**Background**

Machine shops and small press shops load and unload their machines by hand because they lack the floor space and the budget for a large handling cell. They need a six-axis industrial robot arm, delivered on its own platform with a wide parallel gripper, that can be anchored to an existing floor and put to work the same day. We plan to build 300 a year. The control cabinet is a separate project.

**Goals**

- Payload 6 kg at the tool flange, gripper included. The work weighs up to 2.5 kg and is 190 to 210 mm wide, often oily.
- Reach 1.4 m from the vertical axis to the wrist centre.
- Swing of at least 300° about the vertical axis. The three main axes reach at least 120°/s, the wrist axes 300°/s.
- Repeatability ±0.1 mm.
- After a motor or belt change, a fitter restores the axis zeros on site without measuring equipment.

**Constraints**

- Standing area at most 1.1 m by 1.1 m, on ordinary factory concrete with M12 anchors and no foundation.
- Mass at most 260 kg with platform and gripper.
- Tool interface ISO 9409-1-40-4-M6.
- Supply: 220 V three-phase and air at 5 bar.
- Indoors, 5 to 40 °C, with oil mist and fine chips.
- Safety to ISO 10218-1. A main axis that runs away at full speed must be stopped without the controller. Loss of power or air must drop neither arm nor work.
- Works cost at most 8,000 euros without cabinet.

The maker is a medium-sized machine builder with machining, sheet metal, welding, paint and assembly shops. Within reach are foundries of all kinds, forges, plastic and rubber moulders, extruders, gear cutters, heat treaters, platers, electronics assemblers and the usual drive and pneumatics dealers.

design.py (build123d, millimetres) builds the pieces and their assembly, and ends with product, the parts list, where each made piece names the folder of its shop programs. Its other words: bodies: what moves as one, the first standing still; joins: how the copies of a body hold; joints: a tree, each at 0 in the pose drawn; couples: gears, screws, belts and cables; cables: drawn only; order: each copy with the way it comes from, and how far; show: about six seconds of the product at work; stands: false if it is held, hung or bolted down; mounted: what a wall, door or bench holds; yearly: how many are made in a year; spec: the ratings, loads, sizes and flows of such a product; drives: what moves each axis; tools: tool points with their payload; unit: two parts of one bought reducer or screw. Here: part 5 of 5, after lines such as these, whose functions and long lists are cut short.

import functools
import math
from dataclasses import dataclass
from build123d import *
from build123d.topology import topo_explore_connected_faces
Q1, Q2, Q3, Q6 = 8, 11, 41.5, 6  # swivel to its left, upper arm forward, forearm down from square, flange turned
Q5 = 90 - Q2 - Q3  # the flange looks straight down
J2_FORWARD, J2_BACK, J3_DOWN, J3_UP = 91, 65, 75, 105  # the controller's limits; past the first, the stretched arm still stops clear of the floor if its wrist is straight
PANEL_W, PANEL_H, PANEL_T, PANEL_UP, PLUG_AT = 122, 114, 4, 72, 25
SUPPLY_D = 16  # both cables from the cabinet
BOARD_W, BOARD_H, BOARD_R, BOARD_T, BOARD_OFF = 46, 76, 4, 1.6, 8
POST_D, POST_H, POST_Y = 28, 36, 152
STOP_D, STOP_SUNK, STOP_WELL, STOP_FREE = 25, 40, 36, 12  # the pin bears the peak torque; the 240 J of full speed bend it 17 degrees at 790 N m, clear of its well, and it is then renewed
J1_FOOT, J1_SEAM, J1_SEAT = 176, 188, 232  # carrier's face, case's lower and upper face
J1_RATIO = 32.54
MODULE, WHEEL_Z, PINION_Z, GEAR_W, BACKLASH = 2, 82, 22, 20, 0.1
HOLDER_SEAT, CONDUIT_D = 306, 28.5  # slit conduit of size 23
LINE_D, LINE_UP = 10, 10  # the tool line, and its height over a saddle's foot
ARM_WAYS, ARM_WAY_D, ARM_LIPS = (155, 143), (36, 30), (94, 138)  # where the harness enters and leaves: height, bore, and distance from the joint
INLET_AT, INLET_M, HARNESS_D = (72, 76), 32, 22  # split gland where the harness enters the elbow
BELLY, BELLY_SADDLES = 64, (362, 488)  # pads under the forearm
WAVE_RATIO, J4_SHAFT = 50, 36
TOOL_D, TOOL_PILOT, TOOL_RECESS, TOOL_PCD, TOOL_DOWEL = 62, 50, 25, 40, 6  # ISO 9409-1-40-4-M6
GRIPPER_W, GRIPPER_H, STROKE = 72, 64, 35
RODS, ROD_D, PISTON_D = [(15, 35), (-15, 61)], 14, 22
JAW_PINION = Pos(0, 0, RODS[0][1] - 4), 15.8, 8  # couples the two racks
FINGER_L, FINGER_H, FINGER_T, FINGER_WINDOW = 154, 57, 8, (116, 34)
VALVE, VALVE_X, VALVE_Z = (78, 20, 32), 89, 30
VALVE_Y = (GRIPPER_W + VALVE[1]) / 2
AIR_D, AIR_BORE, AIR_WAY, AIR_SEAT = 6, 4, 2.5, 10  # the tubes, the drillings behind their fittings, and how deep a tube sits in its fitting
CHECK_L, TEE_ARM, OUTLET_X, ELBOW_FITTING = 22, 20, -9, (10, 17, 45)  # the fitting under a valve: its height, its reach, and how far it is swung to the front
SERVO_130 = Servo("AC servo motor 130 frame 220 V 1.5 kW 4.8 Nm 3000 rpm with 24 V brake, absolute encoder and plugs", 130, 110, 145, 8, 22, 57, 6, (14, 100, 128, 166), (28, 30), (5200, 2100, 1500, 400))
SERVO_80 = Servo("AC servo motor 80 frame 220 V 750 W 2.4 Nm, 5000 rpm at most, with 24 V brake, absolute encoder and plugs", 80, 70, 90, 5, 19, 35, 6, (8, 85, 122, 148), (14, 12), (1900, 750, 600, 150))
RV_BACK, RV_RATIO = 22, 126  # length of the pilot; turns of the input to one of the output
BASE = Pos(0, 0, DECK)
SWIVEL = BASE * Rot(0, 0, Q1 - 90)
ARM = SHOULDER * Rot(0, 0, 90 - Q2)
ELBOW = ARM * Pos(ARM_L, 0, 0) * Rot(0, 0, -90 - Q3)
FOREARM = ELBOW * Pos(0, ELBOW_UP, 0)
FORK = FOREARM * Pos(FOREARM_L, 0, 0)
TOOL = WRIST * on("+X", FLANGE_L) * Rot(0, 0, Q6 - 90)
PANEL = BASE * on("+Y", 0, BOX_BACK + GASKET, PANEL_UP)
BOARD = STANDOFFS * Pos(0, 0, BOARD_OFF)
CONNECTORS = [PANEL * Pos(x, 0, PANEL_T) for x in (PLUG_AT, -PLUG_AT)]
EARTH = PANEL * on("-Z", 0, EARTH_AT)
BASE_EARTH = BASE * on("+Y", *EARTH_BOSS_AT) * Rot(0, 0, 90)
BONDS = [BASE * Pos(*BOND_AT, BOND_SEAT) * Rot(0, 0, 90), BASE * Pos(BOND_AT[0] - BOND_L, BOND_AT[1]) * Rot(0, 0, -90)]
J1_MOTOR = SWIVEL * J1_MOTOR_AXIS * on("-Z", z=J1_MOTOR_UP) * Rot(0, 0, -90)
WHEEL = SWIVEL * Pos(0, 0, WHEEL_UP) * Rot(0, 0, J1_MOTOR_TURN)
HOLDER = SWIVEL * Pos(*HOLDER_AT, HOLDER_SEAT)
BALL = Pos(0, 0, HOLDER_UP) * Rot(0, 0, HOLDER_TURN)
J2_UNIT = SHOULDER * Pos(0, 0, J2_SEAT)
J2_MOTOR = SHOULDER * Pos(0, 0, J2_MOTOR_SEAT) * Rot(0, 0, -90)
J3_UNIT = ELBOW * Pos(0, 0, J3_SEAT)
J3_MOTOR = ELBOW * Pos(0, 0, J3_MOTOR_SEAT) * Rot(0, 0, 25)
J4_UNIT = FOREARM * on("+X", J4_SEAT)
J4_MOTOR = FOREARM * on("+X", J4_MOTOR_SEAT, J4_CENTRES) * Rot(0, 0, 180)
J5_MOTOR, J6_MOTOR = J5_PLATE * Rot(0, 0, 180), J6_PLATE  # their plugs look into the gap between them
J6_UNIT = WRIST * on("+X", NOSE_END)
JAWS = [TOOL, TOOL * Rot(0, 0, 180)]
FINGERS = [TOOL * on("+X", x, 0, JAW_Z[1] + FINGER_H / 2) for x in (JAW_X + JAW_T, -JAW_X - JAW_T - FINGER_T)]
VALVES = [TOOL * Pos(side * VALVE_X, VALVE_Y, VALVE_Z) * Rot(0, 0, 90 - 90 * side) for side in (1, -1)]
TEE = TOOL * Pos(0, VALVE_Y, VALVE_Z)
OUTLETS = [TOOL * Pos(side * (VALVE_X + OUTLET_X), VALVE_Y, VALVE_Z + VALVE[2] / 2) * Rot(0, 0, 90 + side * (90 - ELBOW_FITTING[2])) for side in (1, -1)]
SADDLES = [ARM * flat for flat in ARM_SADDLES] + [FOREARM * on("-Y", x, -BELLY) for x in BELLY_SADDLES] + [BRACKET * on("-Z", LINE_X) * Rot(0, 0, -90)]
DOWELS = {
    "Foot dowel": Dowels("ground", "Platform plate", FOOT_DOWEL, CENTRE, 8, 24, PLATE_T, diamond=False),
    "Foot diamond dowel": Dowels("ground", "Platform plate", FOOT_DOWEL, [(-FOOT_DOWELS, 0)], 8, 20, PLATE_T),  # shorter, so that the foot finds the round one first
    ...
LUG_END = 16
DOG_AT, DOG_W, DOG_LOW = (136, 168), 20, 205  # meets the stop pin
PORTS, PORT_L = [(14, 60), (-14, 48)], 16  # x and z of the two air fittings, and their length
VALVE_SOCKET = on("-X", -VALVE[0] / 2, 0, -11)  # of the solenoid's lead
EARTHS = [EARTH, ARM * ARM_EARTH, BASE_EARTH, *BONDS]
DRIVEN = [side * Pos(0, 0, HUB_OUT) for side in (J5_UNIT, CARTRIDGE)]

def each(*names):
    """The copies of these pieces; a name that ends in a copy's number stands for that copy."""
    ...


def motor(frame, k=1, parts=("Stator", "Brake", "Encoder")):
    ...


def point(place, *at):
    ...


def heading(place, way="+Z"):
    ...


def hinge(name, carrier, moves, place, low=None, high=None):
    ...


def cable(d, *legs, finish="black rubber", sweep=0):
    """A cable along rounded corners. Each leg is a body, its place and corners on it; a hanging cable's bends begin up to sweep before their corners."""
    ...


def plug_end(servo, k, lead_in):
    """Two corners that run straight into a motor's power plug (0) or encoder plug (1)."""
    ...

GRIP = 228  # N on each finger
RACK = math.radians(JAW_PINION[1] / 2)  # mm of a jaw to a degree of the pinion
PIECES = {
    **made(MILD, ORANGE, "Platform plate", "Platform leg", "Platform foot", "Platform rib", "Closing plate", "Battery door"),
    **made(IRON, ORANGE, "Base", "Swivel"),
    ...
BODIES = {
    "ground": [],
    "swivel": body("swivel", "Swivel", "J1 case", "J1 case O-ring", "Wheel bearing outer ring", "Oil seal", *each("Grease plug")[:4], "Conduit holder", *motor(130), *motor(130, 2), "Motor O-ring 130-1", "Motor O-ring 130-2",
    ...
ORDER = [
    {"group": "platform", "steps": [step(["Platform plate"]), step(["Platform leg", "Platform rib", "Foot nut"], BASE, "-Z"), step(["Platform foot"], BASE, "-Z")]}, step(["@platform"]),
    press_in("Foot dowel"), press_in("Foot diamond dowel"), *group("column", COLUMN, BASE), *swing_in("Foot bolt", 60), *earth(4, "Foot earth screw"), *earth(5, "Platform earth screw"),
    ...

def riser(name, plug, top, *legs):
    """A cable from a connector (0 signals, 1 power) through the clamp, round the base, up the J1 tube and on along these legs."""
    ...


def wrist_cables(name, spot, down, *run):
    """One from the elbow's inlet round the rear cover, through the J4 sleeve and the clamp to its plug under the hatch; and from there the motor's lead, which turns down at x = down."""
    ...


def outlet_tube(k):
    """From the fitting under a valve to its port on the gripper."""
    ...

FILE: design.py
# Supply: the breaker, the drives with their overload protection, the fused 24 V supply and the stop circuit are in the cabinet, which is left out.
#   Its two-channel stop button drops the drives' contactors and the brakes' 24 V.
#   Power connector, 42 pins of 10 A: six drives, 220 V three-phase, 3.5 kVA in all, with two poles for each phase of J1 and J2; six brake outputs, 24 V 3.5 A in all.
#   Earth: leads of 2.5 mm2 from the power connector to screws of their own in the connector plate and in the base, and a strap from the base's foot to the platform;
#   a core of each motor's cable goes to the link that carries the motor, and one of the harness to the upper arm.
#   Signal connector, 42 sockets, which the power hood does not fit: six encoder inputs, RS-485, each with 5 V 0.2 A; the battery board feeds 3.6 V to all six through diodes and a fuse of 0.25 A.
#   J1, J2: 7.5 A rated, 22 A peak, brake 0.9 A; each has a cable of 4 x 1.5 + 2 x 0.5 mm2 and an encoder cable of 3 pairs, up through the J1 tube.
#   J3: 4.4 A, 13 A peak, brake 0.5 A, 4 x 0.75 + 2 x 0.5 mm2. J4, J5: 1.7 A, 5 A peak; J6: 1.1 A, 3.3 A peak; brakes 0.3 A; 6 x 0.3 mm2. Each has an encoder cable of 3 pairs.
#   Their cores run in two trunks to the conduit, up the arm's tunnel in one sleeve, and part inside the elbow; those of J5 and J6 go on through the J4 sleeve. All are rated for 360 degrees of twist a metre.
#   The harness is made up on the bench: its plugs pass the gland's hole and the J4 sleeve one by one, and conduit, bushes, grommet, gland, clamps and inserts are split and close round it.
#   The motors of J5 and J6 get their short leads on the bench; the harness meets these at four in-line plugs under the hatch, ahead of the wrist clamp, with motors and belts in place.
#   Tool line, outside: air at 0.5 MPa, and 24 V 0.5 A with a set and a reset output for each valve. Without power or air the valves stay set and the check valves keep the grip.
#   A tee feeds both check valves, and a tube of 6 runs from the outlet of each valve to its port on the gripper. The last saddle, on the gripper's bracket, takes all pull off fittings and leads.
#   The line is tied fast in its saddles, with a bow of 0.91 m for J3 and J4, which ask 0.79, and one of 0.83 m for J5 and J6, which ask 0.66; hose and lead are drawn as one
LINE_END = (-80, 62, 95)  # where hose and leads part, in front of the gripper
CABLES = [
    *(cable(SUPPLY_D, ("ground", place, (0, 0, 84), (0, 0, 126)), ("ground", Pos(x, 0), (-90, 425, 144), (-150, 500, SUPPLY_D / 2), (-480, 560 + 2 * x, SUPPLY_D / 2)), sweep=60) for place, x in zip(CONNECTORS, (PLUG_AT, -PLUG_AT))),
    cable(3, ("ground", BOARD, (0, -32, BOARD_T + 6), (0, -32, 24)), ("ground", BASE, (56, 100, 36), (50, 92, 84), (38, 130, 96)), ("ground", CONNECTORS[0], (13, -24, -8))),
    cable(3, ("ground", EARTH, (0, LUG_END - 4, 2.8)), ("ground", PANEL, (0, -4, -2.8), (0, -4, -26), (-PLUG_AT, -4, -26)), ("ground", CONNECTORS[1], (0, -4, -8)), finish="green plastic"),

    cable(3, ("ground", BASE_EARTH, (0, LUG_END - 4, 2.8), (0, 34, 2.8)), ("ground", BASE, (-66, 160, 111), (-66, 112, 111), (-34, 112, 96)), ("ground", CONNECTORS[1], (-9, -24, -30), (-9, -24, -8)),
          finish="green plastic"),
    cable(3, ("ground", BONDS[0], (0, LUG_END - 4, 2.8), (0, LUG_END + 6, 2.8)), ("ground", BONDS[1], (0, LUG_END + 6, 2.8), (0, LUG_END - 4, 2.8)), finish="green plastic"),
    cable(3, ("upper arm", EARTHS[1], (0, LUG_END - 4, 2.8), (0, 44, 2.8), (0, 56, -18)), finish="green plastic"),
    riser("J1 power", 1, 362, ("swivel", SWIVEL, (-136, -26, 360)), ("swivel", J1_MOTOR, *plug_end(SERVO_130, 0, 40))),
    riser("J1 encoder", 0, 380, ("swivel", SWIVEL, (-150, 8, 380), (-166, 14, 440)), ("swivel", J1_MOTOR, *plug_end(SERVO_130, 1, 34))),
    riser("J2 power", 1, 364, ("swivel", SWIVEL, (58, 40, 356), (138, 48, 350), (142, 50, 280)), ("swivel", J2_MOTOR, *plug_end(SERVO_130, 0, 60))),
    riser("J2 encoder", 0, 354, ("swivel", SWIVEL, (42, 52, 342), (68, 110, 334), (92, 170, 290)), ("swivel", J2_MOTOR, *plug_end(SERVO_130, 1, 50))),
    riser("power trunk", 1, 455, ("swivel", SWIVEL, (-78, -6, 451), (-105, -29, 416))),
    riser("signal trunk", 0, 455, ("swivel", SWIVEL, (-88, 4, 451), (-113, -21, 416))),
    cable(CONDUIT_D, ("swivel", SWIVEL, (-109, -25, 416)), ("swivel", HOLDER * BALL, (-120, 0, 0), (60, 0, 0)), ("upper arm", ARM, (-140, -58, 184), (24, 0, ARM_WAYS[0]), (125, 0, ARM_WAYS[0]), (230, 0, 142)),
          finish="black plastic"),
    cable(HARNESS_D, ("upper arm", ARM, (230, 0, 142), (569, 0, ARM_WAYS[1]), (620, 22, 228), (724, -74, 246)), ("elbow", ELBOW, (*INLET_AT, 150), (*INLET_AT, 52))),
    cable(8, ("elbow", ELBOW, (73, 69, 52)), ("elbow", J3_MOTOR, *plug_end(SERVO_80, 0, 33))),
    cable(6, ("elbow", ELBOW, (79, 73, 52), (88, 50, -50)), ("elbow", J3_MOTOR, *plug_end(SERVO_80, 1, 32))),
    cable(5.5, ("elbow", ELBOW, (72, 84, 52), (72, 84, 33), (37, 88, 33), (37, 127, 33), (37, 127, 8))),
    cable(5, ("elbow", ELBOW, (78, 81, 52), (72, 88, 22), (-30, 96, 36), (-34, 127, 36), (-34, 127, 8))),
    *wrist_cables("J5 power", (-2.8, 2.8), 414, (415, 20, -26), (415, 8, -26)),
    *wrist_cables("J6 encoder", (2.8, 2.8), 401, (401, 0, -8), (401, 0, -40)),
    *wrist_cables("J5 encoder", (-2.8, -2.8), 413, (413, 0, 8), (413, 0, 39)),
    *wrist_cables("J6 power", (2.8, -2.8), 401, (401, 20, 27), (401, 8, 27)),
    cable(LINE_D, ("ground", Pos(), (-640, 430, 5), (-520, 265, 5), (-452, 130, 135), (-385, -25, 205), (-330, -108, 330)), ("upper arm", ARM, (60, -20, 215)),
          ("upper arm", SADDLES[0], (-40, 0, LINE_UP), (30, 0, LINE_UP)), ("upper arm", SADDLES[1], (-30, 0, LINE_UP), (25, 0, LINE_UP)),
          ("upper arm", ARM, (545, -25, 210), (510, -115, 240), (255, -205, 235), (280, -235, 120)), ("forearm", FOREARM, (265, -BELLY - LINE_UP, 80)),
          ("forearm", SADDLES[2], (-85, 0, LINE_UP)), ("forearm", SADDLES[3], (55, 0, LINE_UP)), ("forearm", FORK, (-170, -290, 230), (-45, -280, 262), (-20, -2, 130)),
          ("flange", SADDLES[4], (30, 0, LINE_UP), (-25, 0, LINE_UP)), ("flange", TOOL, (-140, 68, 104), LINE_END), sweep=55),
    cable(AIR_D, ("flange", TOOL, LINE_END, (0, VALVE_Y, 80)), ("flange", TEE, (0, 0, TEE_ARM - AIR_SEAT))),
    *(cable(3, ("flange", TOOL, (LINE_END[0], LINE_END[1] + 3, LINE_END[2] + side * 2), (side * 2, 60, 76 + side * 3), (side * 2, 60, VALVE_Z - 11)),
            ("flange", place * VALVE_SOCKET, (0, 0, 22), (0, 0, 4))) for side, place in zip((1, -1), VALVES)),
    *(outlet_tube(k) for k in range(len(PORTS))),
]


product = {
    "name": "Six-axis industrial robot arm, 6 kg and 1.4 m, with platform and gripper",
    "yearly": 300,
    "pieces": PIECES,
    "bodies": BODIES,
    "joins": [*(["Platform plate-1", copy, "weld"] for copy in each("Platform leg", "Platform rib", "Foot nut")), *([leg, foot, "weld"] for leg, foot in zip(each("Platform leg"), each("Platform foot"))),
              *([copy, "Battery door-1", "press"] for copy in each("Standoff")),
              *([a, b, "press"] for a, b in (("Oil seal-1", "Swivel-1"), ("Harness grommet-1", "Swivel-1"), ("Tube liner-1", "Cable tube-1"), ("Wheel bearing inner ring-1", "Centre wheel-1"),
                                             ("Post-1", "Base-1"), ("Post-2", "Base-1"), ("Stop sleeve-1", "Stop pin-1"), ("Conduit bush-1", "Upper arm-1"), ("Harness bush-1", "Upper arm-1"),
                                             ("Support bearing outer ring-1", "Wrist body-1"), ("Shaft seal-1", "Cartridge-1"))),
              *(["Clamp insert-1", half, "clamp"] for half in each("Harness clamp")),
              *([f"Tee tube-{k}", fitting, "press"] for k in (1, 2) for fitting in ("Tee-1", f"Check valve-{k}")),
              *([copy, f"{s.piece}-1", "press"] for name, s in DOWELS.items() for copy in each(name)),
              *([f"Shaft bearing inner ring-{k}", "Bevel shaft-1", "press"] for k in (1, 2))],
    "joints": [
        hinge("J1", "ground", "swivel", BASE * Pos(0, 0, J1_SEAT - 20), -170 - Q1, 170 - Q1),
        hinge("J2", "swivel", "upper arm", J2_UNIT, Q2 - J2_FORWARD, Q2 + J2_BACK),  # a work zone in the controller keeps the arm off its platform
        hinge("J3", "upper arm", "elbow", J3_UNIT, Q3 - J3_DOWN, Q3 + J3_UP),
        hinge("J4", "elbow", "forearm", J4_UNIT, -210, 210),
        hinge("J5", "forearm", "wrist", FORK, Q5 - 130, Q5 + 130),
        hinge("J6", "wrist", "flange", J6_UNIT, -360 - Q6, 360 - Q6),
        *({"name": name, "type": "slide", "on": "flange", "moves": name, "at": point(place, 0, *RODS[0]), "axis": heading(place, "-X"), "range": [0, STROKE]} for name, place in zip(("right jaw", "left jaw"), JAWS)),
        # The J6 shaft runs in the forearm's cartridge, on the J5 axis; it is listed on the wrist, whose mitre gear it meshes with
        *(hinge(name, carrier, name, place) for name, carrier, place in (
            ("J1 sun", "swivel", WHEEL), ("J1 rotor", "swivel", J1_MOTOR), ("J2 rotor", "swivel", J2_MOTOR), ("J3 rotor", "elbow", J3_MOTOR), ("J4 input", "elbow", J4_UNIT), ("J4 rotor", "elbow", J4_MOTOR),
            ("J5 input", "forearm", DRIVEN[0]), ("J5 rotor", "forearm", J5_MOTOR), ("J6 input", "wrist", J6_UNIT), ("J6 shaft", "wrist", DRIVEN[1]), ("J6 rotor", "forearm", J6_MOTOR),
            ("jaw pinion", "flange", TOOL * JAW_PINION[0])))],
    "couples": [
        *({"follows": name, "drive": axis, "ratio": ratio, "between": each(*parts), "unit": True} for name, axis, ratio, parts in (
            ("J1 sun", "J1", -J1_RATIO, ("J1 sun shaft", "J1 carrier")), ("J2 rotor", "J2", RV_RATIO, ("J2 input gear", "J2 output")), ("J3 rotor", "J3", -RV_RATIO, ("J3 input gear", "J3 output")),
            ("J4 input", "J4", -WAVE_RATIO, ("J4 input", "J4 output")), ("J5 input", "J5", WAVE_RATIO, ("J5 input", "J5 output")), ("J6 input", "J6", -WAVE_RATIO, ("J6 input", "J6 output")),
            ("jaw pinion", "right jaw", 1 / RACK, ("Jaw pinion", "Jaw-1")), ("left jaw", "jaw pinion", RACK, ("Jaw-2", "Jaw pinion")))),
        {"follows": "J1 rotor", "drive": "J1 sun", "ratio": WHEEL_Z / PINION_Z, "between": ["Pinion-1", "Centre wheel-1"]},
        {"follows": "J6 shaft", "drive": "J6 input", "ratio": -1, "between": ["Mitre gear-1", "Mitre gear-2"]},
        *({"follows": f"{axis} rotor", "drive": drive, "between": each(pulley, f"{axis} pulley"), "belt": f"{axis} belt-1"} for axis, drive, pulley in (
            ("J4", "J4 input", "Motor pulley 14-1"), ("J5", "J5 input", "Motor pulley 14-2"), ("J6", "J6 shaft", "Motor pulley 8")))],
    "drives": [
        *({"joint": axis, "by": motor(frame, k, ("Stator", "Rotor")), "rated": rated, "peak": peak, "speed": speed, "brake": True, **({"with": "J5"} if axis == "J6" else {})}
          for axis, frame, k, rated, peak, speed in (("J1", 130, 1, 430, 1225, 140), ("J2", 130, 2, 412, 1029, 140), ("J3", 80, 1, 215, 612, 170),
                                                     ("J4", 60, 1, 26, 78, 450), ("J5", 60, 2, 21, 44, 375), ("J6", 40, 1, 7, 23, 550))),
        {"joint": "right jaw", "by": ["Gripper body-1", "Jaw-1"], "rated": GRIP, "peak": GRIP, "speed": 100}],
    "tools": [{"on": "Tool flange-1", "at": point(TOOL), "payload_kg": 6}],  # 3.1 of gripper and 2.9 of work, which the bare fingers hold up to 0.6 g with a safety of 1.7 at a friction of 0.17, and with no margin at 0.1
    "cables": CABLES,
    "order": ORDER,
    "show": [{"move": {"J2": -4.5, "J3": -2.5, "J5": 7}, "seconds": 0.7}, {"move": {"right jaw": STROKE}, "seconds": 0.4},
             {"move": {"J2": 16, "J3": 16, "J5": -32}, "seconds": 0.9}, {"move": {"J1": 75, "J2": -6, "J3": 45, "J4": 60, "J5": -20, "J6": 90}, "seconds": 1.4},
             {"move": {"J1": 90, "J2": -18, "J3": 8, "J4": 0, "J5": 10, "J6": 90}, "seconds": 1}, {"move": {"right jaw": 0}, "seconds": 0.4},
             {"move": {"J1": 0, "J2": 0, "J3": 0, "J5": 0, "J6": 0}, "seconds": 1.4}],
    "stands": False,
    "mounted": each("Platform foot"),
    "spec": {"grams": 238000, "volts": 220, "mates": [["Tool flange-1", f"PCD {TOOL_PCD}"]],
             "flows": [{"of": "air", "bar": 5, "in": point(TEE, 0, 0, TEE_ARM - 2), "out": point(place, ELBOW_FITTING[1] - 2, 0, ELBOW_FITTING[0]), "bore": 2} for place in OUTLETS],
             "loads": [{"on": "Finger-1", "newtons": GRIP, "way": heading(FINGERS[0]), "at": point(FINGERS[0], 0, FINGER_H / 2 - 4, 0)},
                       {"on": "Stop pin-1", "newtons": 8060, "way": [1, 0, 0], "at": point(BASE, -STOP_D / 2, POST_Y, DOG_LOW + 8)}]},
}
